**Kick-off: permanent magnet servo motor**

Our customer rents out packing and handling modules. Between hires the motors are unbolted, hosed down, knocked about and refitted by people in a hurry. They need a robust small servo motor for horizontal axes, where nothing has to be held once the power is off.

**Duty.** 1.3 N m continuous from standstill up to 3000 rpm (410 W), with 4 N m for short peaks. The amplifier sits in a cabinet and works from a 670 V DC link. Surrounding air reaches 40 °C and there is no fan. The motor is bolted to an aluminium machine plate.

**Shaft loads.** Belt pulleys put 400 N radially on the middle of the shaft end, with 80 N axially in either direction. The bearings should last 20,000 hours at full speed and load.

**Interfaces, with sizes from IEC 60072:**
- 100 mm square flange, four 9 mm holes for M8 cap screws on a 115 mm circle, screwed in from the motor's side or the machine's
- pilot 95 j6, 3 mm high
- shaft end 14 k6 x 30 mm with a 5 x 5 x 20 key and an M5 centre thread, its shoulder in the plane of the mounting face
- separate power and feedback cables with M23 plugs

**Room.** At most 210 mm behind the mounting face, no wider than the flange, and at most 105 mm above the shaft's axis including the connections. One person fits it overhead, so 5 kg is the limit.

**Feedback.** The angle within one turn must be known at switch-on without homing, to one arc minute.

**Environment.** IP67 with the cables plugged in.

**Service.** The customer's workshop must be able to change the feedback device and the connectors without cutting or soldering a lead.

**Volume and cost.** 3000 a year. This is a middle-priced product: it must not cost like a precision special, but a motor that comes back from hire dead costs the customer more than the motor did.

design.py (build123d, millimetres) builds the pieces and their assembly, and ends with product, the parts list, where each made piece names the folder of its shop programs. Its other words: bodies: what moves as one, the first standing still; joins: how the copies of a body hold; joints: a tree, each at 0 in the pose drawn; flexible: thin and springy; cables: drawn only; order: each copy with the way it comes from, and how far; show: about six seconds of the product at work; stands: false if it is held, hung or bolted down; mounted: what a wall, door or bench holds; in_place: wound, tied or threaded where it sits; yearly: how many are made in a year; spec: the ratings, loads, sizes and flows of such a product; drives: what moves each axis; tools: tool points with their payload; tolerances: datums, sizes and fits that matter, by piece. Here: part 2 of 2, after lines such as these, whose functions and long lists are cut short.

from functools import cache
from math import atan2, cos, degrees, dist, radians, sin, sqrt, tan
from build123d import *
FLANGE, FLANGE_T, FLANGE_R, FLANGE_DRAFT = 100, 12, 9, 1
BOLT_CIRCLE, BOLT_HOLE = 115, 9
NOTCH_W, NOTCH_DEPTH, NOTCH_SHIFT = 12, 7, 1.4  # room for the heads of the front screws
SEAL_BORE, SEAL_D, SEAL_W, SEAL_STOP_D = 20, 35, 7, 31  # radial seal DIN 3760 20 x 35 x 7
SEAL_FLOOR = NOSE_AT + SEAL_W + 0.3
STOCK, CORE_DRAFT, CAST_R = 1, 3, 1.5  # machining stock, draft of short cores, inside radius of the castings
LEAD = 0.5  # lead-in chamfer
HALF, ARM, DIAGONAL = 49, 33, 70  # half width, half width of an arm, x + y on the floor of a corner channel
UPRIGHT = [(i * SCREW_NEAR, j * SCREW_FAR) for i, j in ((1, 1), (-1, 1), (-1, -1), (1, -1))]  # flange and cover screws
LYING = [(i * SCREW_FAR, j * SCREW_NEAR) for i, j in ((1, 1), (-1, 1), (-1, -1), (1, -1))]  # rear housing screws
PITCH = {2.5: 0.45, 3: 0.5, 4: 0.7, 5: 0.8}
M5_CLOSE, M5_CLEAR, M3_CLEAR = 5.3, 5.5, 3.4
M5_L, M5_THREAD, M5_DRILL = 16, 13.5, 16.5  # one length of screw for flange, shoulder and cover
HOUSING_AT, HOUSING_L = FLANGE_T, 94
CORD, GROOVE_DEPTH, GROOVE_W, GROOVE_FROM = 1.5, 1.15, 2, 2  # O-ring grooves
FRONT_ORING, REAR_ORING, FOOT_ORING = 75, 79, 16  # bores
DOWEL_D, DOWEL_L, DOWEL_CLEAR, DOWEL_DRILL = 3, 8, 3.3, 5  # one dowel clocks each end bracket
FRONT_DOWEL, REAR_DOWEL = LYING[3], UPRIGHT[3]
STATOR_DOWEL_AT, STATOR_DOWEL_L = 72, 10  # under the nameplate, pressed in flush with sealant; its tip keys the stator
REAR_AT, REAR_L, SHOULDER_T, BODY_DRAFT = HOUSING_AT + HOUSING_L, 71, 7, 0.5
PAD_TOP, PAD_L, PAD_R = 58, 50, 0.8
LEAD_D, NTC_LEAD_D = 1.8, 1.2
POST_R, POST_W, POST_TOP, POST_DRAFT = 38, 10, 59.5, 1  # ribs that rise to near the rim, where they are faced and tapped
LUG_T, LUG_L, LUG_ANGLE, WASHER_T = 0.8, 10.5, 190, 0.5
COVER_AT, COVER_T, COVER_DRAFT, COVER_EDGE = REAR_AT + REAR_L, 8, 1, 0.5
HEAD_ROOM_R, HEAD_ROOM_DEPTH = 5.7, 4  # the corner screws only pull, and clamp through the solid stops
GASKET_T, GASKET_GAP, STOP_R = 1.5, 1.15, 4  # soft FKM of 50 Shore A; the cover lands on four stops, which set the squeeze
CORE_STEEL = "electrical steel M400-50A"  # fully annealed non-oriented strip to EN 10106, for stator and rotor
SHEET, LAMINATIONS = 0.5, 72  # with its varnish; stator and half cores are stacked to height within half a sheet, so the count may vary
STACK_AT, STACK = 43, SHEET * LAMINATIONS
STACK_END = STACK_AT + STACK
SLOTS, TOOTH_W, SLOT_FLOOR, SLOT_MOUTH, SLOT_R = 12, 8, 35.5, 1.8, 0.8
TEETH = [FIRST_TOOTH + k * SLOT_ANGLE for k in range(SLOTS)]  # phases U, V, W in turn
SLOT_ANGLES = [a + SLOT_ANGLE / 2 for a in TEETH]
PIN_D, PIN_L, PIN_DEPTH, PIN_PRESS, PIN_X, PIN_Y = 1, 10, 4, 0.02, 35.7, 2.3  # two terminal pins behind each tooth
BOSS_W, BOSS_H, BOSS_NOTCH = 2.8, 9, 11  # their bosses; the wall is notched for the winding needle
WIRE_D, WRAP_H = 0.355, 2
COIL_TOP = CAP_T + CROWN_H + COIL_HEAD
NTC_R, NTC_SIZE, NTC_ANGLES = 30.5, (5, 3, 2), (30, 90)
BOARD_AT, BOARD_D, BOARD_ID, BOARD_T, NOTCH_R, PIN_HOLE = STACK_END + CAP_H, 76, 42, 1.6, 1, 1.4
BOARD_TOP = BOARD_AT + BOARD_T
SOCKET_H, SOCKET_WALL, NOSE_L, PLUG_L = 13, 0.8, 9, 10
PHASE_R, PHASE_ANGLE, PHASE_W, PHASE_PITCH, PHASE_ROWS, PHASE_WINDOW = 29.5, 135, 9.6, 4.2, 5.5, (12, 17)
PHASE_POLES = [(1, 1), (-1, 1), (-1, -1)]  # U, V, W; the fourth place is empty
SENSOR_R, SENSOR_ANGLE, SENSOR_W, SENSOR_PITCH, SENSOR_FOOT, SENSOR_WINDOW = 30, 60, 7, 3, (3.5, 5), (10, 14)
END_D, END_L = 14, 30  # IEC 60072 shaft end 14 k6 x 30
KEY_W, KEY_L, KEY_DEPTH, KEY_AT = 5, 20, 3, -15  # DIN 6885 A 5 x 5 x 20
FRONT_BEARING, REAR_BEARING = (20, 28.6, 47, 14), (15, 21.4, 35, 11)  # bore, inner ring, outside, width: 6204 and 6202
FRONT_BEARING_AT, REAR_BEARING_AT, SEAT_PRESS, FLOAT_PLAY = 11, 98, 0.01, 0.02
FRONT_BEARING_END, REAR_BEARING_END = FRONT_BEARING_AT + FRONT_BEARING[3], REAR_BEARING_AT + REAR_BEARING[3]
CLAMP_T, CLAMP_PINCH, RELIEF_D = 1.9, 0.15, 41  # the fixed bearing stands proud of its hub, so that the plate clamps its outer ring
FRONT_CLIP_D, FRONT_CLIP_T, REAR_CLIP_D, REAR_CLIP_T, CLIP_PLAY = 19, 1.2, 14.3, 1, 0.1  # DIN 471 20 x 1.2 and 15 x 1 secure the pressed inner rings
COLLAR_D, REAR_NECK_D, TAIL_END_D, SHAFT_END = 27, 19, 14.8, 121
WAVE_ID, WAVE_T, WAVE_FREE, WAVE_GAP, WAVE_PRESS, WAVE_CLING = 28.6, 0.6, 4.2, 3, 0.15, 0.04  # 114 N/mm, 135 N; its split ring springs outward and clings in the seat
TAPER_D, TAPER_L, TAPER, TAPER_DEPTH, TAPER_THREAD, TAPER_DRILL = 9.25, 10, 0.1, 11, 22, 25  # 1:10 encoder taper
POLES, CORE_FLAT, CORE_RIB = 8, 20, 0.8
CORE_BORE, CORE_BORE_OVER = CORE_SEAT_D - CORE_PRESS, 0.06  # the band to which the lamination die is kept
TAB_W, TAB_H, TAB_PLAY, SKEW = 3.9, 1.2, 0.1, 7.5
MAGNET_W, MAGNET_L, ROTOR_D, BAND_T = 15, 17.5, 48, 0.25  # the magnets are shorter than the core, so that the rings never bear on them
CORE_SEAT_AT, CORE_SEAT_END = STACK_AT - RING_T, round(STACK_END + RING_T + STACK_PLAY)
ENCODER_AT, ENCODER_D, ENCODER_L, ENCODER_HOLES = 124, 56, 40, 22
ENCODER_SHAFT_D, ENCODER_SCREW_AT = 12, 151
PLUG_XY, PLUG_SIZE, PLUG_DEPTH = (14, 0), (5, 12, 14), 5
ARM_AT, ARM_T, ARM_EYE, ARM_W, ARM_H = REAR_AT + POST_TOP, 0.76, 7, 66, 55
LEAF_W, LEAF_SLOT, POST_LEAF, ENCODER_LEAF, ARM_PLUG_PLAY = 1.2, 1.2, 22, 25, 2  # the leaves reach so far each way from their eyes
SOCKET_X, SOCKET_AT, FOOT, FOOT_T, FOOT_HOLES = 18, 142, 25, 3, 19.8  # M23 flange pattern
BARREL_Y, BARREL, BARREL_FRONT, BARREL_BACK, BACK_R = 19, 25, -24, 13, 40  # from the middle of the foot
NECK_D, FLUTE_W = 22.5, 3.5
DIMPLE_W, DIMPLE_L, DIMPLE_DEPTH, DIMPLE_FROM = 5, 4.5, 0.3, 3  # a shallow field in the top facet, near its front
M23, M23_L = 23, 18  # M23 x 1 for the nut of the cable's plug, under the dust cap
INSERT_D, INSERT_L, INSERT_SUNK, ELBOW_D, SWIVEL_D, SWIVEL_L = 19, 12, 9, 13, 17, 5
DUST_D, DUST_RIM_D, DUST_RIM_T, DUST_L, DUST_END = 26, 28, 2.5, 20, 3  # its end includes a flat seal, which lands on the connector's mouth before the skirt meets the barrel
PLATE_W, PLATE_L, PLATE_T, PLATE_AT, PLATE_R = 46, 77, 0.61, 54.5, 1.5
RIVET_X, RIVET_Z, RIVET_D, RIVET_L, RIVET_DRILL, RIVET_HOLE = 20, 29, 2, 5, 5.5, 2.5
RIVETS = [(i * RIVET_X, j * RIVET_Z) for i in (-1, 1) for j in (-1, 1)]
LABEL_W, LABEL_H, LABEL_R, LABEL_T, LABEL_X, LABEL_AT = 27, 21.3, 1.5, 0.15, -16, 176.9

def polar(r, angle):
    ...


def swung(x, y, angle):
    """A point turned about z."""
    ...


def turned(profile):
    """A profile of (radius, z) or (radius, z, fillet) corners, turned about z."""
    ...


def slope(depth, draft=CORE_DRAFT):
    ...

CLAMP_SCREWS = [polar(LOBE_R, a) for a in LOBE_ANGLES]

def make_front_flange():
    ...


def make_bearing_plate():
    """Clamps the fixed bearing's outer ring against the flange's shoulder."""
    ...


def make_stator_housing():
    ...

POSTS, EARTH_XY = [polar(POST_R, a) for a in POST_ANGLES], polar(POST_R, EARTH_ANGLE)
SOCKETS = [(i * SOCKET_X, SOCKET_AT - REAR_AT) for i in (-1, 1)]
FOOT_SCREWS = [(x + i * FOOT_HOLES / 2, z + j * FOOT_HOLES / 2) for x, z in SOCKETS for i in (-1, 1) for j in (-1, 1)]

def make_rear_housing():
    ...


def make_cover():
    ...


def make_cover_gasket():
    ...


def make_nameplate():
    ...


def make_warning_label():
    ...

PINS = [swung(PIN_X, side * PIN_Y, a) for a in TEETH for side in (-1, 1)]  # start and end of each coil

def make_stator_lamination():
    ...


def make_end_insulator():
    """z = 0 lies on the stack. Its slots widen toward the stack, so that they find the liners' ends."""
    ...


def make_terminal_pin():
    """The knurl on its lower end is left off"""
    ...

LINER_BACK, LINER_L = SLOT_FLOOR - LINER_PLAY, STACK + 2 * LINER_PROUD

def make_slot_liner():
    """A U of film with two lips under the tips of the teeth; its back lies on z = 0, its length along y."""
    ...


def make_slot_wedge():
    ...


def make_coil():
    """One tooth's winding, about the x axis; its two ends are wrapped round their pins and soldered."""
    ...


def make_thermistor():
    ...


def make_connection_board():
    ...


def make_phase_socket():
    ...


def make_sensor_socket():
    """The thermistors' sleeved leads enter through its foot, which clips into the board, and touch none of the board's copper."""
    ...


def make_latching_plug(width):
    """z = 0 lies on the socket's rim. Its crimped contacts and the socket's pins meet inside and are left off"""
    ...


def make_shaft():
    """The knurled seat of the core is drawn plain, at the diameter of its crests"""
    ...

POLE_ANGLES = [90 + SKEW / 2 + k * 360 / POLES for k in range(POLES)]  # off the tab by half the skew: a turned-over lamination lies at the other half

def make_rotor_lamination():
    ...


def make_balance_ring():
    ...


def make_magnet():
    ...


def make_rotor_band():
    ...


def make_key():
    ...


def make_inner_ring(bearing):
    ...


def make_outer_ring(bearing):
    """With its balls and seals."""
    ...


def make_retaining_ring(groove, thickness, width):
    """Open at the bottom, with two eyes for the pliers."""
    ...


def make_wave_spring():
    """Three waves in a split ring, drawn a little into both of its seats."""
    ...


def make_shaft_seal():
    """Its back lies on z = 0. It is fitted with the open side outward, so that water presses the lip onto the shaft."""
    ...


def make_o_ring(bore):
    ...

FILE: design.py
# ---------------------------------------------------------------- encoder
def make_torque_arm():
    """A stiff middle plate on two pairs of straight leaves, one pair to the posts and one to the encoder.

    Torque loads the leaves lengthwise; run-out and the growth of the housing only bend them.
    """
    side, top = ARM_W / 2 - LEAF_W - LEAF_SLOT / 2, ARM_H / 2 - LEAF_W - LEAF_SLOT / 2
    with BuildSketch() as slot:  # runs along a leaf, round the encoder's eye, and on
        with Locations((0, top)):
            SlotOverall(2 * ENCODER_LEAF, LEAF_SLOT)
            Rectangle(ARM_EYE + 2 * LEAF_SLOT, top - ENCODER_HOLES, align=(Align.CENTER, Align.MAX))
        with Locations((0, ENCODER_HOLES)):
            Circle(ARM_EYE / 2 + LEAF_SLOT)
            Circle(ARM_EYE / 2, mode=Mode.SUBTRACT)
            Rectangle(ARM_EYE, ARM_EYE, align=(Align.CENTER, Align.MIN), mode=Mode.SUBTRACT)
    with BuildPart() as arm:
        with BuildSketch() as flat:
            RectangleRounded(ARM_W, ARM_H, 2)
            SlotCenterToCenter(2 * POST_R, ARM_EYE)
            with PolarLocations(0, 2):
                add(slot.sketch, mode=Mode.SUBTRACT)
            with Locations((side, 0), (-side, 0)):
                SlotOverall(2 * POST_LEAF, LEAF_SLOT, rotation=90, mode=Mode.SUBTRACT)
            with Locations(PLUG_XY):
                RectangleRounded(PLUG_SIZE[0] + 2 * ARM_PLUG_PLAY, PLUG_SIZE[1] + 2 * ARM_PLUG_PLAY, ARM_PLUG_PLAY, mode=Mode.SUBTRACT)
            fillet([v for v in flat.vertices() if sum(e.geom_type == GeomType.LINE and e.distance_to(v) < 1e-6 for e in flat.edges()) == 2], 0.4)
            Circle(ENCODER_SHAFT_D / 2, mode=Mode.SUBTRACT)
            with Locations(*POSTS, (0, ENCODER_HOLES), (0, -ENCODER_HOLES)):
                Circle(M3_CLEAR / 2, mode=Mode.SUBTRACT)
        extrude(amount=ARM_T)
    return arm.part


def plug_sketch():
    """Rectangular, with a key on one side."""
    with BuildSketch() as sketch:
        Rectangle(*PLUG_SIZE[:2])
        with Locations((PLUG_SIZE[0] / 2, 0)):
            Rectangle(2, 3)
    return sketch.sketch


def make_encoder_body():
    bore, head, r = ENCODER_SHAFT_D / 2 + 0.05, ENCODER_SCREW_AT - ENCODER_AT, ENCODER_D / 2
    case = turned([(bore, 0), (r - LEAD, 0), (r, LEAD), (r, ENCODER_L - 2), (r - 2, ENCODER_L), (bore, ENCODER_L), (bore, head - 3), (r - 6, head - 3), (r - 6, head - 7), (bore, head - 7)])
    socket = plug_sketch()
    with BuildPart() as body:
        add(case)
        with Locations(*[(0, y, ARM_AT - ENCODER_AT) for y in (ENCODER_HOLES, -ENCODER_HOLES)]):  # two bosses hold the torque arm off the case
            Cylinder(ARM_EYE / 2, 3, align=(Align.CENTER, Align.CENTER, Align.MAX))
            Hole(3 / 2, 7)
        with BuildSketch(Plane.XY.offset(ENCODER_L)):
            with Locations(PLUG_XY):
                add(socket)
        extrude(amount=-PLUG_DEPTH, mode=Mode.SUBTRACT)
    return body.part


def make_encoder_shaft():
    """Taper, hollow shaft and code disc; z = 0 is the end of the motor's shaft."""
    r, head, bore, disc = ENCODER_SHAFT_D / 2, ENCODER_SCREW_AT - SHAFT_END, M5_CLEAR / 2, ENCODER_D / 2 - 8
    return turned([(bore, -TAPER_L), ((TAPER_D - TAPER * TAPER_L) / 2, -TAPER_L), (TAPER_D / 2, 0), (TAPER_D / 2, 1.5), (r, 1.5), (r, head - 6), (disc, head - 6), (disc, head - 4),
                   (r, head - 4), (r, head), (bore, head)])


def make_encoder_plug():
    outline = plug_sketch()
    with BuildPart() as plug:
        extrude(outline, amount=PLUG_SIZE[2])
    return plug.part


# ---------------------------------------------------------------- connectors
PAD_PLANE = Plane(origin=(0, 0, 0), x_dir=(1, 0, 0), z_dir=(0, 1, 0))


def make_connector_foot():
    """The square flange of an M23 swivel receptacle; z = 0 is its underside."""
    with BuildPart() as foot:
        with BuildSketch():
            RectangleRounded(FOOT, FOOT, 2.5)
            with GridLocations(FOOT_HOLES, FOOT_HOLES, 2, 2):
                Circle(2.7 / 2, mode=Mode.SUBTRACT)
        extrude(amount=FOOT_T)
        Cylinder(SWIVEL_D / 2, FOOT_T + SWIVEL_L, align=(Align.CENTER, Align.CENTER, Align.MIN))
        chamfer(foot.edges().sort_by(Axis.Z)[-1], LEAD)
        Hole(ELBOW_D / 2)
        with BuildSketch():
            Circle((FOOT_ORING + CORD + GROOVE_W) / 2)
            Circle((FOOT_ORING + CORD - GROOVE_W) / 2, mode=Mode.SUBTRACT)
        extrude(amount=GROOVE_DEPTH, mode=Mode.SUBTRACT)
    return foot.part


def make_connector_elbow():
    """Its faceted elbow. x = 0 and z = 0 are the middle of the foot, y = 0 the pad."""
    mouth, waist, facet = BARREL_FRONT - M23_L, 2 * FOOT_T, BARREL / 2 * tan(radians(22.5))
    with BuildPart() as elbow:
        with BuildSketch(Plane.XY.offset(BARREL_FRONT)) as octagon:
            with Locations((0, BARREL_Y)):
                RegularPolygon(BARREL / 2, 8, major_radius=False, rotation=22.5)
            fillet(octagon.vertices(), 1.5)
        extrude(amount=BARREL_BACK - BARREL_FRONT + 1)
        with BuildSketch(Plane.XY):  # behind the foot's middle the neck takes the place of the lower facets
            with Locations((0, BARREL_Y - facet + 1)):
                Rectangle(2 * BARREL, BARREL, align=(Align.CENTER, Align.MAX))
        extrude(amount=BARREL, mode=Mode.SUBTRACT)
        with BuildSketch(PAD_PLANE.offset(FOOT_T)):
            RectangleRounded(NECK_D, NECK_D, NECK_D / 2 - 0.5)
        extrude(amount=waist - FOOT_T)
        with BuildSketch(PAD_PLANE.offset(waist)):
            RectangleRounded(NECK_D, NECK_D, NECK_D / 2 - 0.5)
        with BuildSketch(PAD_PLANE.offset(BARREL_Y - facet + 1)):
            RectangleRounded(BARREL - 0.2, 2 * BARREL_BACK + 1, 2)
        loft(ruled=True)
        with BuildSketch(PAD_PLANE):  # the back is crowned
            with Locations((0, BACK_R - BARREL_BACK)):
                Circle(BACK_R)
        extrude(amount=2 * BARREL, mode=Mode.INTERSECT)
        with BuildSketch(PAD_PLANE.offset(BARREL_Y - facet + 2)):  # flutes over the front screws
            with Locations(*[(side * (FOOT_HOLES / 2 + FLUTE_W / 2), FOOT_HOLES / 2) for side in (-1, 1)]):
                SlotOverall(2 * FLUTE_W, FLUTE_W)
        extrude(amount=BARREL, mode=Mode.SUBTRACT)
        with BuildSketch(PAD_PLANE.offset(BARREL_Y + BARREL / 2)):
            with Locations((0, -BARREL_FRONT - DIMPLE_FROM - DIMPLE_L / 2)):
                RectangleRounded(DIMPLE_W, DIMPLE_L, 0.5)
        extrude(amount=-DIMPLE_DEPTH, mode=Mode.SUBTRACT)
        with Locations((0, BARREL_Y, mouth)):
            Cylinder(M23 / 2, M23_L, align=(Align.CENTER, Align.CENTER, Align.MIN))
            Cylinder(INSERT_D / 2, INSERT_SUNK + INSERT_L, align=(Align.CENTER, Align.CENTER, Align.MIN), mode=Mode.SUBTRACT)
            Cylinder(ELBOW_D / 2, -mouth, align=(Align.CENTER, Align.CENTER, Align.MIN), mode=Mode.SUBTRACT)
        with Locations((0, BARREL_Y + INSERT_D / 2, mouth)):  # key for the insert and the mating plug
            Box(2, 2, INSERT_SUNK + INSERT_L, align=(Align.CENTER, Align.CENTER, Align.MIN))
        with BuildSketch(PAD_PLANE):
            Circle(ELBOW_D / 2 + 0.5)
        extrude(amount=BARREL_Y + ELBOW_D / 2 + 0.5, mode=Mode.SUBTRACT)
        with BuildSketch(PAD_PLANE):
            Circle(SWIVEL_D / 2 - 0.01)
        extrude(amount=FOOT_T + SWIVEL_L + LEAD, mode=Mode.SUBTRACT)
    return elbow.part


def make_insert(pins, pin_d):
    """A contact carrier with its pins toward -z."""
    with BuildPart() as insert:
        with BuildSketch():
            Circle(INSERT_D / 2)
            with Locations((0, INSERT_D / 2)):
                Rectangle(2.1, 2.1, mode=Mode.SUBTRACT)
        extrude(amount=INSERT_L)
        with BuildSketch():
            with Locations(*pins):
                Circle(pin_d / 2)
        extrude(amount=2 - INSERT_SUNK)
    return insert.part


POWER_PINS = [polar(4.2, a) for a in range(30, 390, 60)]
SIGNAL_PINS = [*[polar(6, 90 + (k + 0.5) * 360 / 11) for k in range(11)], *[polar(3, 90 + 72 * k) for k in range(5)], (0, 0)]


def make_dust_cap():
    bore = M23 / 2 - 0.02
    return turned([(0, 0), (DUST_RIM_D / 2, 0, 0.5), (DUST_RIM_D / 2, DUST_RIM_T, 0.5), (DUST_D / 2, DUST_RIM_T), (DUST_D / 2, DUST_L), (bore + LEAD, DUST_L), (bore, DUST_L - LEAD),
                   (bore, DUST_END), (0, DUST_END)])


def make_earth_lug():
    with BuildPart() as lug:
        with BuildSketch():
            Circle(4)
            Rectangle(3.4, 7, align=(Align.CENTER, Align.MIN))
            Circle(4.3 / 2, mode=Mode.SUBTRACT)
        extrude(amount=LUG_T)
        with Locations(Location((0, LUG_L - 2.5, 1.8), (90, 0, 0))):
            Cylinder(1.8, 5)
    return lug.part


def make_lock_washer():
    """DIN 6798 A for M4, with its teeth pressed flat."""
    with BuildPart() as washer:
        with BuildSketch():
            Circle(8 / 2)
            Circle(4.3 / 2, mode=Mode.SUBTRACT)
            with PolarLocations(8 / 2, 11):
                Rectangle(2, 0.3, mode=Mode.SUBTRACT)
        extrude(amount=WASHER_T)
    return washer.part


# ---------------------------------------------------------------- fasteners
def make_cap_screw(d, length):
    """ISO 4762."""
    head, key = {2.5: (4.5, 2), 3: (5.5, 2.5), 4: (7, 3), 5: (8.5, 4)}[d]
    tip = 0.12 * d
    blank = turned([(0, -length), (d / 2 - tip, -length), (d / 2, tip - length), (d / 2, 0), (head / 2, 0), (head / 2, 0.9 * d), (head / 2 - 0.08 * d, d), (0, d)])
    with BuildPart() as screw:
        add(blank)
        with BuildSketch(Plane.XY.offset(d)):
            RegularPolygon(key / 2, 6, major_radius=False)
        extrude(amount=-0.55 * d, mode=Mode.SUBTRACT)
    return screw.part


def make_dowel(length):
    """ISO 2338, m6."""
    with BuildPart() as dowel:
        Cylinder(DOWEL_D / 2, length, align=(Align.CENTER, Align.CENTER, Align.MIN))
        chamfer(dowel.edges().filter_by(GeomType.CIRCLE), 0.3)
    return dowel.part


def make_plate_rivet():
    """ISO 8746 round-head grooved pin."""
    r = RIVET_D / 2 + 0.02
    return turned([(0, -RIVET_L), (r - 0.2, -RIVET_L), (r, LEAD - RIVET_L), (r, 0), (1.8, 0), (1.8, 1.3, 1.2), (0, 1.3)])


# ---------------------------------------------------------------- assembly
MOTOR = Location((0, 0, FLANGE / 2), (90, 0, 0))
FORWARD, UP = (180, 0, 0), (-90, 0, 0)


def station(z, x=0.0, y=0.0, turn=(0, 0, 0)):
    return MOTOR * Location((x, y, z), turn)


def spot(x, y, z):
    return [x, -z, FLANGE / 2 + y]


def way(x, y, z):
    return [x, -z, y]


if __name__ == "__main__":
    stator_lamination, rotor_lamination, magnet, coil, liner = make_stator_lamination(), make_rotor_lamination(), make_magnet(), make_coil(), make_slot_liner()
    insulator, wedge, pin, balance_ring, thermistor = make_end_insulator(), make_slot_wedge(), make_terminal_pin(), make_balance_ring(), make_thermistor()
    foot, elbow, dust_cap = make_connector_foot(), make_connector_elbow(), make_dust_cap()
    housing_screw, foot_screw, arm_screw, plate_screw = make_cap_screw(5, M5_L), make_cap_screw(2.5, 8), make_cap_screw(3, 6), make_cap_screw(3, 8)
    foot_o_ring, rivet, dowel = make_o_ring(FOOT_ORING), make_plate_rivet(), make_dowel(DOWEL_L)
    middle, half_stack, groove = STACK_AT + STACK / 2, LAMINATIONS // 2, GROOVE_FROM + GROOVE_W / 2
    barrel_y, mouth = PAD_TOP + BARREL_Y, SOCKET_AT + BARREL_FRONT - M23_L
    label_y = HALF - slope(LABEL_AT - REAR_AT + STOCK, BODY_DRAFT)
    phase_place, sensor_place = (station(BOARD_TOP, *polar(r, a), (0, 0, a)) for r, a in ((PHASE_R, PHASE_ANGLE), (SENSOR_R, SENSOR_ANGLE)))
    rotor_places = [station(STACK_AT + k * SHEET) if k < half_stack else station(STACK_AT + (k + 1) * SHEET, turn=(0, 180, 0)) for k in range(LAMINATIONS)]
    assembly = Compound(children=[
        station(0) * make_front_flange(),  # Front flange-1
        station(HOUSING_AT) * make_stator_housing(),  # Stator housing-1
        station(REAR_AT) * make_rear_housing(),  # Rear housing-1
        station(COVER_AT) * make_cover(),  # Cover-1
        station(COVER_AT - (GASKET_T - GASKET_GAP) / 2) * make_cover_gasket(),  # Cover gasket-1
        station(HOUSING_AT + groove) * make_o_ring(FRONT_ORING),  # Front O-ring-1
        station(REAR_AT - groove) * make_o_ring(REAR_ORING),  # Rear O-ring-1
        *[station(z - DOWEL_L / 2, *xy) * dowel for z, xy in ((HOUSING_AT, FRONT_DOWEL), (REAR_AT, REAR_DOWEL))],  # Dowel
        station(STATOR_DOWEL_AT, 0, HALF - STATOR_DOWEL_L, UP) * make_dowel(STATOR_DOWEL_L),  # Stator dowel-1
        *[station(NOTCH_DEPTH, x, y, FORWARD) * housing_screw for x, y in UPRIGHT],  # Housing screw
        *[station(REAR_AT + SHOULDER_T, x, y) * housing_screw for x, y in LYING],  # Housing screw
        *[station(COVER_AT + COVER_T - HEAD_ROOM_DEPTH, x, y) * housing_screw for x, y in UPRIGHT],  # Cover screw
        *[station(STACK_AT + k * SHEET) * stator_lamination for k in range(LAMINATIONS)],  # Stator lamination
        station(STACK_AT, turn=FORWARD) * insulator,  # End insulator-1
        station(STACK_END) * insulator,  # End insulator-2
        *[station(middle, turn=(0, 0, a)) * Location(Plane((LINER_BACK, 0, 0), x_dir=(0, 1, 0), z_dir=(-1, 0, 0))) * liner for a in SLOT_ANGLES],  # Slot liner
        *[station(middle, turn=(0, 0, a)) * coil for a in TEETH],  # Coil
        *[station(middle, turn=(0, 0, a)) * wedge for a in SLOT_ANGLES],  # Slot wedge
        *[station(STACK_END + BOSS_H - PIN_DEPTH, x, y) * pin for x, y in PINS],  # Terminal pin
        *[station(STACK_END + COIL_TOP, *polar(NTC_R, a), (0, 0, a)) * thermistor for a in NTC_ANGLES],  # Thermistor
        station(BOARD_AT) * make_connection_board(),  # Connection board-1
        phase_place * make_phase_socket(),  # Phase socket-1
        phase_place * Pos(0, 0, SOCKET_H) * make_latching_plug(PHASE_W),  # Phase plug-1
        sensor_place * make_sensor_socket(),  # Sensor socket-1
        sensor_place * Pos(0, 0, SOCKET_H) * make_latching_plug(SENSOR_W),  # Sensor plug-1
        station(0) * make_shaft(),  # Shaft-1
        station(KEY_AT, 0, END_D / 2 - KEY_DEPTH, UP) * make_key(),  # Key-1
        *[place * rotor_lamination for place in rotor_places],  # Rotor lamination
        *[station(z) * balance_ring for z in (CORE_SEAT_AT, STACK_END)],  # Balance ring
        *[station(z, turn=(0, 0, a - skew)) * magnet for z, skew in ((middle - STACK / 4, 0), (middle + STACK / 4, SKEW)) for a in POLE_ANGLES],  # Magnet
        station(STACK_AT) * make_rotor_band(),  # Rotor band-1
        station(FRONT_BEARING_AT) * make_inner_ring(FRONT_BEARING),  # Front bearing inner-1
        station(FRONT_BEARING_AT) * make_outer_ring(FRONT_BEARING),  # Front bearing outer-1
        station(REAR_BEARING_AT) * make_inner_ring(REAR_BEARING),  # Rear bearing inner-1
        station(REAR_BEARING_AT) * make_outer_ring(REAR_BEARING),  # Rear bearing outer-1
        station(FRONT_BEARING_END) * make_bearing_plate(),  # Bearing plate-1
        *[station(FRONT_BEARING_END + CLAMP_T, x, y) * plate_screw for x, y in CLAMP_SCREWS],  # Bearing screw
        station(FRONT_BEARING_AT - FRONT_CLIP_T) * make_retaining_ring(FRONT_CLIP_D, FRONT_CLIP_T, 2.6),  # Front retaining ring-1
        station(REAR_BEARING_END) * make_retaining_ring(REAR_CLIP_D, REAR_CLIP_T, 2.2),  # Rear retaining ring-1
        station(REAR_BEARING_END) * make_wave_spring(),  # Wave spring-1
        station(SEAL_FLOOR, turn=FORWARD) * make_shaft_seal(),  # Shaft seal-1
        station(ENCODER_AT) * make_encoder_body(),  # Encoder body-1
        station(SHAFT_END) * make_encoder_shaft(),  # Encoder shaft-1
        station(ENCODER_SCREW_AT) * make_cap_screw(5, 50),  # Encoder screw-1
        station(ENCODER_AT + ENCODER_L - PLUG_DEPTH, *PLUG_XY) * make_encoder_plug(),  # Encoder plug-1
        station(ARM_AT) * make_torque_arm(),  # Torque arm-1
        *[station(ARM_AT + ARM_T, x, y) * arm_screw for x, y in ((0, ENCODER_HOLES), (0, -ENCODER_HOLES), *POSTS)],  # Arm screw
        station(REAR_AT + POST_TOP, *EARTH_XY, (0, 0, LUG_ANGLE - 90)) * make_earth_lug(),  # Earth lug-1
        station(REAR_AT + POST_TOP + LUG_T, *EARTH_XY) * make_lock_washer(),  # Lock washer-1
        station(REAR_AT + POST_TOP + LUG_T + WASHER_T, *EARTH_XY) * make_cap_screw(4, 8),  # Earth screw-1
        *[station(SOCKET_AT, x, PAD_TOP, UP) * foot for x, _ in SOCKETS],  # Connector foot
        *[station(SOCKET_AT, x, PAD_TOP) * elbow for x, _ in SOCKETS],  # Connector elbow
        *[station(SOCKET_AT, x, PAD_TOP + GROOVE_DEPTH / 2, UP) * foot_o_ring for x, _ in SOCKETS],  # Connector O-ring
        *[station(REAR_AT + z, x, PAD_TOP + FOOT_T, UP) * foot_screw for x, z in FOOT_SCREWS],  # Connector screw
        station(mouth + INSERT_SUNK, -SOCKET_X, barrel_y) * make_insert(POWER_PINS, 2),  # Power insert-1
        station(mouth + INSERT_SUNK, SOCKET_X, barrel_y) * make_insert(SIGNAL_PINS, 1),  # Signal insert-1
        *[station(mouth - DUST_END, x, barrel_y) * dust_cap for x, _ in SOCKETS],  # Dust cap
        station(PLATE_AT, 0, HALF, UP) * make_nameplate(),  # Nameplate-1
        *[station(PLATE_AT + z, x, HALF + PLATE_T, UP) * rivet for x, z in RIVETS],  # Plate rivet
        station(LABEL_AT, LABEL_X, label_y, (BODY_DRAFT - 90, 0, 0)) * make_warning_label(),  # Warning label-1
    ])


def copies(name, first, last=None):
    return [f"{name}-{k}" for k in (range(first, last + 1) if last else range(1, first + 1))]


def chain(names, how):
    return [[a, b, how] for a, b in zip(names, names[1:])]


def put(names, side, travel):
    return {"put": [names] if isinstance(names, str) else names, "from": side, "travel": travel}


def lead(d, colour, *points):
    return {"d": d, "finish": colour + " plastic", "through": [["frame", spot(*at), way(*heading)] for at, heading in points]}


def through_elbow(x, side, lane):
    """From a connector's insert round its elbow and down through the pad; side and lane place the lead in the bore."""
    y, z, bend = PAD_TOP + BARREL_Y + lane, SOCKET_AT + lane, 12 + lane
    back = SOCKET_AT + BARREL_FRONT - M23_L + INSERT_SUNK + INSERT_L
    return [((x + side, y, back), (0, 0, 1)), ((x + side, y, z - bend), (0, 0, 1)), ((x + side, y - bend, z), (0, -1, 0))]


def to_plug(x, side, lane, height, pole):
    """On from the elbow, forward over the encoder and into the back of a plug."""
    return [*through_elbow(x, side, lane), ((x + side, height + 7, SOCKET_AT + lane), (0, -1, 0)), ((x + side, height, SOCKET_AT + lane - 7), (0, 0, -1)),
            ((*pole, BOARD_TOP + SOCKET_H + PLUG_L), (0, 0, -1))]


def to_socket(angle):
    """From a thermistor, under the board, to the foot of the sensor socket."""
    side = 1 if angle > SENSOR_ANGLE else -1
    return [((*swung(NTC_R, -side * NTC_SIZE[1] / 2, angle), STACK_END + COIL_TOP + NTC_SIZE[2] / 2), (*swung(0, -side, angle), 0)),
            ((*swung(SENSOR_R, side * 5, SENSOR_ANGLE), STACK_END + COIL_TOP + NTC_SIZE[2] / 2), (*swung(0.15, -side, SENSOR_ANGLE), 0)),
            ((*swung(SENSOR_R, side, SENSOR_ANGLE), BOARD_AT), (*swung(0, -side / 2, SENSOR_ANGLE), 1))]


STATOR_STACK, ROTOR_STACK = copies("Stator lamination", LAMINATIONS), copies("Rotor lamination", LAMINATIONS)
COILS, LINERS, WEDGES, MAGNETS = copies("Coil", SLOTS), copies("Slot liner", SLOTS), copies("Slot wedge", SLOTS), copies("Magnet", 2 * POLES)
TERMINALS = copies("Terminal pin", len(PINS))
FRONT, REAR, ABOVE = [0, 1, 0], [0, -1, 0], [0, 0, 1]
PHASE_ENDS = [swung(PHASE_R + i * PHASE_PITCH / 2, j * PHASE_PITCH / 2, PHASE_ANGLE) for i, j in PHASE_POLES]
SENSOR_ENDS = [swung(SENSOR_R, j * SENSOR_PITCH / 2, SENSOR_ANGLE) for j in (-1, 1)]
PLUG_EXIT = (PLUG_XY[0], PLUG_XY[1] + PLUG_SIZE[1] / 2, ENCODER_AT + ENCODER_L + 6.5)
LUG_MOUTH = (*[a + b for a, b in zip(EARTH_XY, polar(LUG_L, LUG_ANGLE))], REAR_AT + POST_TOP + 1.8)
HALF_CORES = ROTOR_STACK[:LAMINATIONS // 2], ROTOR_STACK[LAMINATIONS // 2:]
PAINT, ENCODER = "#2b2b30 paint", "optical absolute encoder, 2048 lines, 5 V 0.15 A, taper shaft 1:10 with a thread for pressing it off, with its own bearings"

product = {
    "name": "Permanent magnet servo motor",
    "yearly": 3000,
    "pieces": {
        # edges that machining leaves square on flange and rear housing are broken by 0.3 before paint, and are drawn sharp
        "Front flange": {"folder": "front_flange", "material": "aluminium A356", "finish": PAINT},
        "Stator housing": {"folder": "stator_housing", "material": "aluminium 6063-T6", "finish": PAINT},
        "Rear housing": {"folder": "rear_housing", "material": "aluminium A356", "finish": PAINT},
        "Cover": {"folder": "cover", "material": "aluminium A380", "finish": PAINT},
        "Cover gasket": {"folder": "cover_gasket", "material": "rubber FKM", "finish": "black rubber"},
        "Nameplate": {"folder": "nameplate", "material": "aluminium 5052-H32", "finish": "aluminium"},
        "Warning label": {"folder": "warning_label", "material": "PET", "finish": "#f2b705 plastic"},
        "Stator lamination": {"folder": "stator_lamination", "material": CORE_STEEL, "finish": "steel"},
        "Rotor lamination": {"folder": "rotor_lamination", "material": CORE_STEEL, "finish": "steel"},
        "End insulator": {"folder": "end_insulator", "material": "PBT-GF30 V0", "finish": "#e6dfc8 plastic"},
        # the liner is a class F laminate of polyester film and fleece
        "Slot liner": {"folder": "slot_liner", "material": "PET", "finish": "white plastic"},
        "Slot wedge": {"folder": "slot_wedge", "material": "PBT-GF30 V0", "finish": "#b5482f plastic"},
        "Connection board": {"folder": "connection_board", "material": "FR4", "finish": "green plastic"},
        "Shaft": {"folder": "shaft", "material": "steel C45", "finish": "steel"},
        # the rotor is balanced by drilling into its two rings, which are drawn undrilled
        "Balance ring": {"folder": "balance_ring", "material": "brass C360", "finish": "brass"},
        "Torque arm": {"folder": "torque_arm", "material": "stainless spring steel 301", "finish": "stainless steel"},
        "Bearing plate": {"folder": "bearing_plate", "material": "mild steel S235", "finish": "zinc steel"},
        "Coil": {"bought": f"enamelled copper winding wire {WIRE_D}, grade 2, class F, 128 turns", "material": "copper", "finish": "copper", "grams": 13.5},
        "Terminal pin": {"bought": f"knurled bobbin terminal pin {PIN_D} x {PIN_L}, tinned", "material": "brass", "finish": "tin", "grams": 0.07},
        "Phase socket": {"bought": f"keyed board header, 2 x 2 at {PHASE_PITCH} pitch, 3 poles fitted, 600 V AC, 850 V DC, 9 A", "material": "PA6", "finish": "white plastic", "grams": 1.5},
        "Phase plug": {"bought": f"keyed and latching crimp plug, 2 x 2 at {PHASE_PITCH} pitch, 3 poles fitted, 600 V AC, 850 V DC, 9 A", "material": "PA6", "finish": "white plastic", "grams": 1.5},
        "Sensor socket": {"bought": f"keyed snap-in crimp housing, 2 x 2 at {SENSOR_PITCH} pitch", "material": "PA6", "finish": "black plastic", "grams": 0.8},
        "Sensor plug": {"bought": f"keyed and latching crimp plug, 2 x 2 at {SENSOR_PITCH} pitch", "material": "PA6", "finish": "black plastic", "grams": 0.8},
        "Thermistor": {"bought": "NTC thermistor 10k, double-sleeved with its leads for 1000 V", "material": "ceramic", "finish": "blue plastic", "grams": 0.3},
        "Magnet": {"bought": f"NdFeB loaf magnet N38SH {MAGNET_W} x 4 x {MAGNET_L}", "material": "NdFeB", "finish": "nickel", "grams": 7.1},
        "Rotor band": {"bought": "glass-fibre banding tape 0.25, with epoxy", "material": "glass fibre", "finish": "#d9cf9a plastic", "grams": 2.5},

        "Key": {"bought": "parallel key DIN 6885 A 5x5x20", "material": "steel", "finish": "steel", "grams": 3.7},
        # both bearings are the sealed kind, 2RS, with seals of FKM, greased for life
        "Front bearing inner": {"bought": "BEARING 6204"},
        "Front bearing outer": {"bought": "BEARING 6204"},
        "Rear bearing inner": {"bought": "BEARING 6202"},
        "Rear bearing outer": {"bought": "BEARING 6202"},
        "Front retaining ring": {"bought": "circlip DIN 471 20x1.2", "material": "spring steel", "finish": "blackened steel", "grams": 1.3, "flexible": True},
        "Rear retaining ring": {"bought": "circlip DIN 471 15x1", "material": "spring steel", "finish": "blackened steel", "grams": 0.7, "flexible": True},
        # the wave spring is drawn at its working height
        "Wave spring": {"bought": f"bearing preload wave spring, clinging in a bore of {REAR_BEARING[2]}, inside {WAVE_ID}, {WAVE_T} thick, free height {WAVE_FREE}, 135 N at {WAVE_GAP}",
                        "material": "spring steel", "finish": "blackened steel", "grams": 1.5, "flexible": True},
        "Shaft seal": {"bought": f"radial shaft seal DIN 3760 {SEAL_BORE}x{SEAL_D}x{SEAL_W} FKM", "material": "rubber FKM", "finish": "#5a3a2a rubber", "grams": 8},
        "Front O-ring": {"bought": f"ORING {FRONT_ORING}x{CORD}", "material": "rubber FKM"},
        "Rear O-ring": {"bought": f"ORING {REAR_ORING}x{CORD}", "material": "rubber FKM"},
        "Connector O-ring": {"bought": f"ORING {FOOT_ORING}x{CORD}", "material": "rubber FKM"},
        "Encoder body": {"bought": ENCODER, "material": "aluminium", "finish": "aluminium", "grams": 220,
                         "threads": [{"male": False, "d": 3, "pitch": PITCH[3], "from": [0, y, ARM_AT - ENCODER_AT], "to": [0, y, ARM_AT - ENCODER_AT - 7]} for y in (ENCODER_HOLES, -ENCODER_HOLES)]},
        "Encoder shaft": {"bought": ENCODER, "material": "stainless steel", "finish": "steel", "grams": 30},
        "Encoder plug": {"bought": "keyed and latching crimp plug, 14 poles", "material": "PA6", "finish": "white plastic", "grams": 2},
        # foot, elbow and insert are sold as one M23 receptacle, with O-rings of its own at swivel and insert
        "Connector foot": {"bought": "square mounting flange 25 for M23 swivel receptacles", "material": "zinc", "finish": PAINT, "grams": 11},
        "Connector elbow": {"bought": "M23 angled swivel receptacle shell, IP67", "material": "zinc", "finish": PAINT, "grams": 90},
        "Power insert": {"bought": "M23 power connector insert, 5 pins and earth, 630 V AC, 850 V DC, 20 A", "material": "PA6", "finish": "#d96b1c plastic", "grams": 12},
        "Signal insert": {"bought": "M23 signal connector insert, 17 pins, 125 V 7 A", "material": "PA6", "finish": "#2f7d4a plastic", "grams": 9},
        "Dust cap": {"bought": "screw cap M23 x 1 with flat seal, IP67", "material": "PA6", "finish": "#303035 plastic", "grams": 5},
        "Earth lug": {"bought": "ring terminal DIN 46234 4-1", "material": "copper", "finish": "tin", "grams": 0.7},
        "Plate rivet": {"bought": "round-head grooved pin ISO 8746 2x5", "material": "stainless steel", "finish": "stainless steel", "grams": 0.2},
        "Dowel": {"bought": f"ISO2338 {DOWEL_D}x{DOWEL_L}"},
        "Stator dowel": {"bought": f"ISO2338 {DOWEL_D}x{STATOR_DOWEL_L}"},
        "Housing screw": {"bought": f"ISO4762 M5x{M5_L} A2 with locking patch", "material": "stainless steel", "finish": PAINT},
        "Cover screw": {"bought": f"ISO4762 M5x{M5_L} A2 with locking patch", "material": "stainless steel", "finish": PAINT},
        "Connector screw": {"bought": "ISO4762 M2.5x8 A2 with locking patch", "material": "stainless steel", "finish": PAINT},
        "Arm screw": {"bought": "ISO4762 M3x6 with locking patch"},
        "Bearing screw": {"bought": "ISO4762 M3x8 with locking patch"},
        "Encoder screw": {"bought": "ISO4762 M5x50 with locking patch"},
        "Earth screw": {"bought": "ISO4762 M4x8", "finish": "zinc steel"},
        "Lock washer": {"bought": "serrated lock washer DIN 6798 A 4.3", "material": "spring steel", "finish": "zinc steel", "grams": 0.1},
    },
    "bodies": {
        "frame": ["Front flange-1"],
        "rotor": ["Shaft-1", "Key-1", *ROTOR_STACK, *copies("Balance ring", 2), *MAGNETS, "Rotor band-1", "Front bearing inner-1", "Rear bearing inner-1",
                  "Front retaining ring-1", "Rear retaining ring-1", "Encoder shaft-1", "Encoder screw-1"],
    },
    "joins": [
        *chain(["End insulator-1", *STATOR_STACK, "End insulator-2", "Connection board-1"], "glue"),  # bonding varnish and impregnating resin
        *[[name, "Stator housing-1", "glue"] for name in STATOR_STACK],
        *[[name, STATOR_STACK[LAMINATIONS // 2], "glue"] for name in LINERS],  # the resin holds them along the whole stack
        *[[name, end, "glue"] for name in COILS for end in copies("End insulator", 2)],
        *[[name, coil, "glue"] for name, coil in zip(WEDGES, COILS)],
        *[[name, "End insulator-2", "press"] for name in TERMINALS],
        *[[name, COILS[k // 2], "solder"] for k, name in enumerate(TERMINALS)],
        *[[name, "Connection board-1", "solder"] for name in (*TERMINALS, "Phase socket-1")],
        ["Sensor socket-1", "Connection board-1", "press"],  # its foot clips into the board
        *[[f"{name} plug-1", f"{name} socket-1", "press"] for name in ("Phase", "Sensor")],  # they latch
        *[[f"Thermistor-{k + 1}", COILS[[t % 360 for t in TEETH].index(a)], "glue"] for k, a in enumerate(NTC_ANGLES)],
        *chain(ROTOR_STACK, "glue"),
        *[[name, "Shaft-1", "press"] for name in (*ROTOR_STACK, *copies("Balance ring", 2), "Front bearing inner-1", "Rear bearing inner-1")],
        ["Key-1", "Shaft-1", "press"],  # h9 in P9, drawn at its nominal size
        *[[name, HALF_CORES[k // POLES][LAMINATIONS // 4], "glue"] for k, name in enumerate(MAGNETS)],  # each is glued along its whole half of the core
        *[["Rotor band-1", name, "glue"] for name in MAGNETS],
        *[[f"{name} retaining ring-1", "Shaft-1", "snap"] for name in ("Front", "Rear")],
        ["Wave spring-1", "Rear housing-1", "press"],  # it clings by its own spring
        ["Shaft seal-1", "Front flange-1", "press"],
        ["Encoder plug-1", "Encoder body-1", "press"],  # it latches in the encoder's socket
        ["Power insert-1", "Connector elbow-1", "press"], ["Signal insert-1", "Connector elbow-2", "press"],  # they clip into the elbows
        *[[f"Connector foot-{k}", f"Connector elbow-{k}", "press"] for k in (1, 2)],  # a stiff swivel, held by a snap ring
        *[[f"Dust cap-{k}", f"Connector elbow-{k}", "press"] for k in (1, 2)],  # they screw onto the M23 thread, which is drawn plain
        *[[name, "Stator housing-1", "press"] for name in copies("Plate rivet", 4)],
        *[[name, "Stator housing-1", "press"] for name in (*copies("Dowel", 2), "Stator dowel-1")],  # m6 in H7, drawn at its nominal size and shut in by end bracket or nameplate
        ["Warning label-1", "Rear housing-1", "glue"],
    ],
    "joints": [{"name": "shaft", "type": "hinge", "on": "frame", "moves": "rotor", "at": spot(0, 0, FRONT_BEARING_AT + FRONT_BEARING[3] / 2), "axis": FRONT}],
    "drives": [{"joint": "shaft", "by": ["Coil-1", "Magnet-1"], "rated": 1.3, "peak": 4, "speed": 18000, "brake": False}],
    "tools": [{"on": "Shaft-1", "at": spot(0, 0, -END_L / 2), "payload_kg": 40}],  # the shaft carries no weight: this is its radial load of 400 N
    # Rails, all from the amplifier in its cabinet, which also holds the fuses, the stop circuit and the torque removal:
    #   U, V, W  switched from a 670 V DC link, 0.9 A lasting, 2.8 A peak: power insert, three leads of 0.5 mm2, phase plug and socket, connection board, terminal pins, four coils a phase, star point
    #   PE       power insert, green-yellow lead, earth lug on its own screw in the rear housing
    #   5 V      0.15 A, with return, sense, sine, cosine, clock and data: signal insert, harness, encoder plug
    #   NTC      two temperature inputs, 5 V 1 mA: signal insert, sensor plug and socket, a twin lead to each thermistor
    # There is no brake and no fan; the two brake contacts of the power insert stay free.
    "cables": [
        lead(LEAD_D, "black", *to_plug(-SOCKET_X, -4, -1, 32, PHASE_ENDS[0])),  # U
        lead(LEAD_D, "brown", *to_plug(-SOCKET_X, -1, 1, 30, PHASE_ENDS[1])),  # V
        lead(LEAD_D, "grey", *to_plug(-SOCKET_X, 2, -1, 32, PHASE_ENDS[2])),  # W
        lead(LEAD_D, "#9acd32", *through_elbow(-SOCKET_X, 1.5, 3), ((-SOCKET_X + 1.5, 44, SOCKET_AT + 3), (0, -1, 0)), ((-SOCKET_X + 1, 35.5, SOCKET_AT + 11.5), (0, 0, 1)),
             ((-SOCKET_X + 0.5, 35, LUG_MOUTH[2] - 7), (0, 0, 1)), (LUG_MOUTH, (*polar(-1, LUG_ANGLE), 0))),  # PE
        lead(3.3, "grey", *through_elbow(SOCKET_X, -1.5, 1), ((SOCKET_X - 1.5, 45, SOCKET_AT + 1), (0, -1, 0)), ((SOCKET_X - 2.5, 34, SOCKET_AT + 12), (0, 0, 1)),
             ((SOCKET_X - 3, 34, PLUG_EXIT[2] - 9.5), (0, 0, 1)), ((PLUG_EXIT[0], 23, PLUG_EXIT[2] + 1.5), (0, -1, 0)), (PLUG_EXIT, (0, -1, 0))),  # encoder harness with its shield
        lead(LEAD_D, "red", *to_plug(SOCKET_X, 1, -2.5, 32, SENSOR_ENDS[0])),  # thermistor 1
        lead(LEAD_D, "white", *to_plug(SOCKET_X, -1.5, -2.5, 32, SENSOR_ENDS[1])),  # thermistor 2
        *[lead(NTC_LEAD_D, colour, *to_socket(a)) for colour, a in zip(("red", "white"), NTC_ANGLES)],  # the thermistors' own leads
    ],
    "order": [
        {"group": "pinned insulator", "steps": [{"put": ["End insulator-2"]}, put(TERMINALS, REAR, 15)]},
        {"group": "board", "steps": [{"put": ["Connection board-1"]}, put(["Phase socket-1", "Sensor socket-1"], REAR, 10)]},
        {"group": "stator", "steps": [  # once it is soldered and surge-tested, it is impregnated with resin and baked, its sockets capped
            {"put": [STATOR_STACK[0]]}, *[put(name, REAR, 10) for name in STATOR_STACK[1:]],
            put("End insulator-1", FRONT, 15), put(LINERS, REAR, 55), put("@pinned insulator", REAR, 15),
            {"put": COILS, "in_place": "wound"}, put(WEDGES, REAR, 65), put(copies("Thermistor", 2), REAR, 15), put("@board", REAR, 15)]},
        *[{"group": f"half core {k + 1}", "steps": [{"put": [half[0]]}, *[put(name, REAR, 10) for name in half[1:]]]} for k, half in enumerate(HALF_CORES)],
        {"group": "rotor", "steps": [
            {"put": ["Shaft-1"]}, put("Balance ring-1", REAR, 95), put("@half core 1", REAR, 90), put("@half core 2", REAR, 70),
            *[put(name, way(*polar(1, POLE_ANGLES[k % POLES] - k // POLES * SKEW), 0), 15) for k, name in enumerate(MAGNETS)],
            put("Balance ring-2", REAR, 55), {"put": ["Rotor band-1"], "in_place": "wound"},
            put(["Rear bearing inner-1", "Rear bearing outer-1"], REAR, 30), put("Rear retaining ring-1", REAR, 20)]},
        {"group": "drive end", "steps": [
            {"put": ["Front flange-1"]}, put(["Front bearing inner-1", "Front bearing outer-1"], REAR, 25), put("Bearing plate-1", REAR, 15), put(copies("Bearing screw", 4), REAR, 15),
            put("Front O-ring-1", REAR, 20), put("@rotor", REAR, 65), put("Front retaining ring-1", FRONT, 45)]},
        {"group": "rear end", "steps": [{"put": ["Rear housing-1"]}, put("Rear O-ring-1", FRONT, 15), put("Wave spring-1", FRONT, 25)]},
        *[{"group": f"{name.lower()} connector", "steps": [{"put": [f"Connector elbow-{k + 1}"]}, put(f"{name} insert-1", FRONT, 30)]} for k, name in enumerate(("Power", "Signal"))],
        {"group": "earth screw", "steps": [{"put": ["Earth screw-1"]}, put("Lock washer-1", FRONT, 12)]},
        {"put": ["Stator housing-1"]}, put("Dowel-1", FRONT, 10), put("Dowel-2", REAR, 10), put("Stator dowel-1", ABOVE, 15),
        put("@stator", REAR, 90), put("@drive end", FRONT, 120), put(copies("Housing screw", 4), FRONT, 35),
        put("@rear end", REAR, 35), put(copies("Housing screw", 5, 8), REAR, 90),
        # each connector comes wired and on its foot; its plugs go down through the pad, and the elbow is swivelled aside for each screw
        put(copies("Connector O-ring", 2), ABOVE, 10), put(copies("Connector foot", 2), ABOVE, 10), put(copies("Connector screw", 8), ABOVE, 20),
        put("@power connector", ABOVE, 20), put("@signal connector", ABOVE, 20),
        put(["Phase plug-1", "Sensor plug-1"], REAR, 85), put("Earth lug-1", REAR, 20), put("@earth screw", REAR, 25),
        put(["Encoder body-1", "Encoder shaft-1"], REAR, 75), put("Encoder screw-1", REAR, 85),
        put("Torque arm-1", REAR, 20), put(copies("Arm screw", 4), REAR, 25), put("Encoder plug-1", REAR, 25),
        put("Cover gasket-1", REAR, 10), put("Cover-1", REAR, 15), put(copies("Cover screw", 4), REAR, 25),
        put("Shaft seal-1", FRONT, 45), put("Key-1", ABOVE, 10),
        put("Nameplate-1", ABOVE, 10), put(copies("Plate rivet", 4), ABOVE, 12), put("Warning label-1", ABOVE, 15), put(copies("Dust cap", 2), FRONT, 25),
    ],
    "show": [
        {"move": {"shaft": 90}, "seconds": 0.8}, {"move": {"shaft": 180}, "seconds": 0.8}, {"move": {"shaft": 1080}, "seconds": 2.4}, {"move": {"shaft": 0}, "seconds": 2},
    ],
    "tolerances": {"Rotor lamination": {"features": [{"at": [0, -CORE_BORE / 2, SHEET / 2], "size": [0, CORE_BORE_OVER]}]}},
    "stands": False,
    "mounted": ["Front flange-1"],
    "spec": {
        "grams": 4000, "size": [FLANGE, 186 + END_L, None], "volts": 670, "watts": 410, "ip": 67,
        "mates": [["Front flange-1", f"PCD {BOLT_CIRCLE}"], ["Shaft-1", "M5"]],
        "loads": [{"on": "Shaft-1", "newtons": 400, "way": [0, 0, -1], "at": spot(0, 0, -END_L / 2)}, {"on": "Shaft-1", "newtons": 80, "way": REAR, "at": spot(0, 0, -END_L)},
                  {"joint": "shaft", "newton_metres": 4}],
    },
}
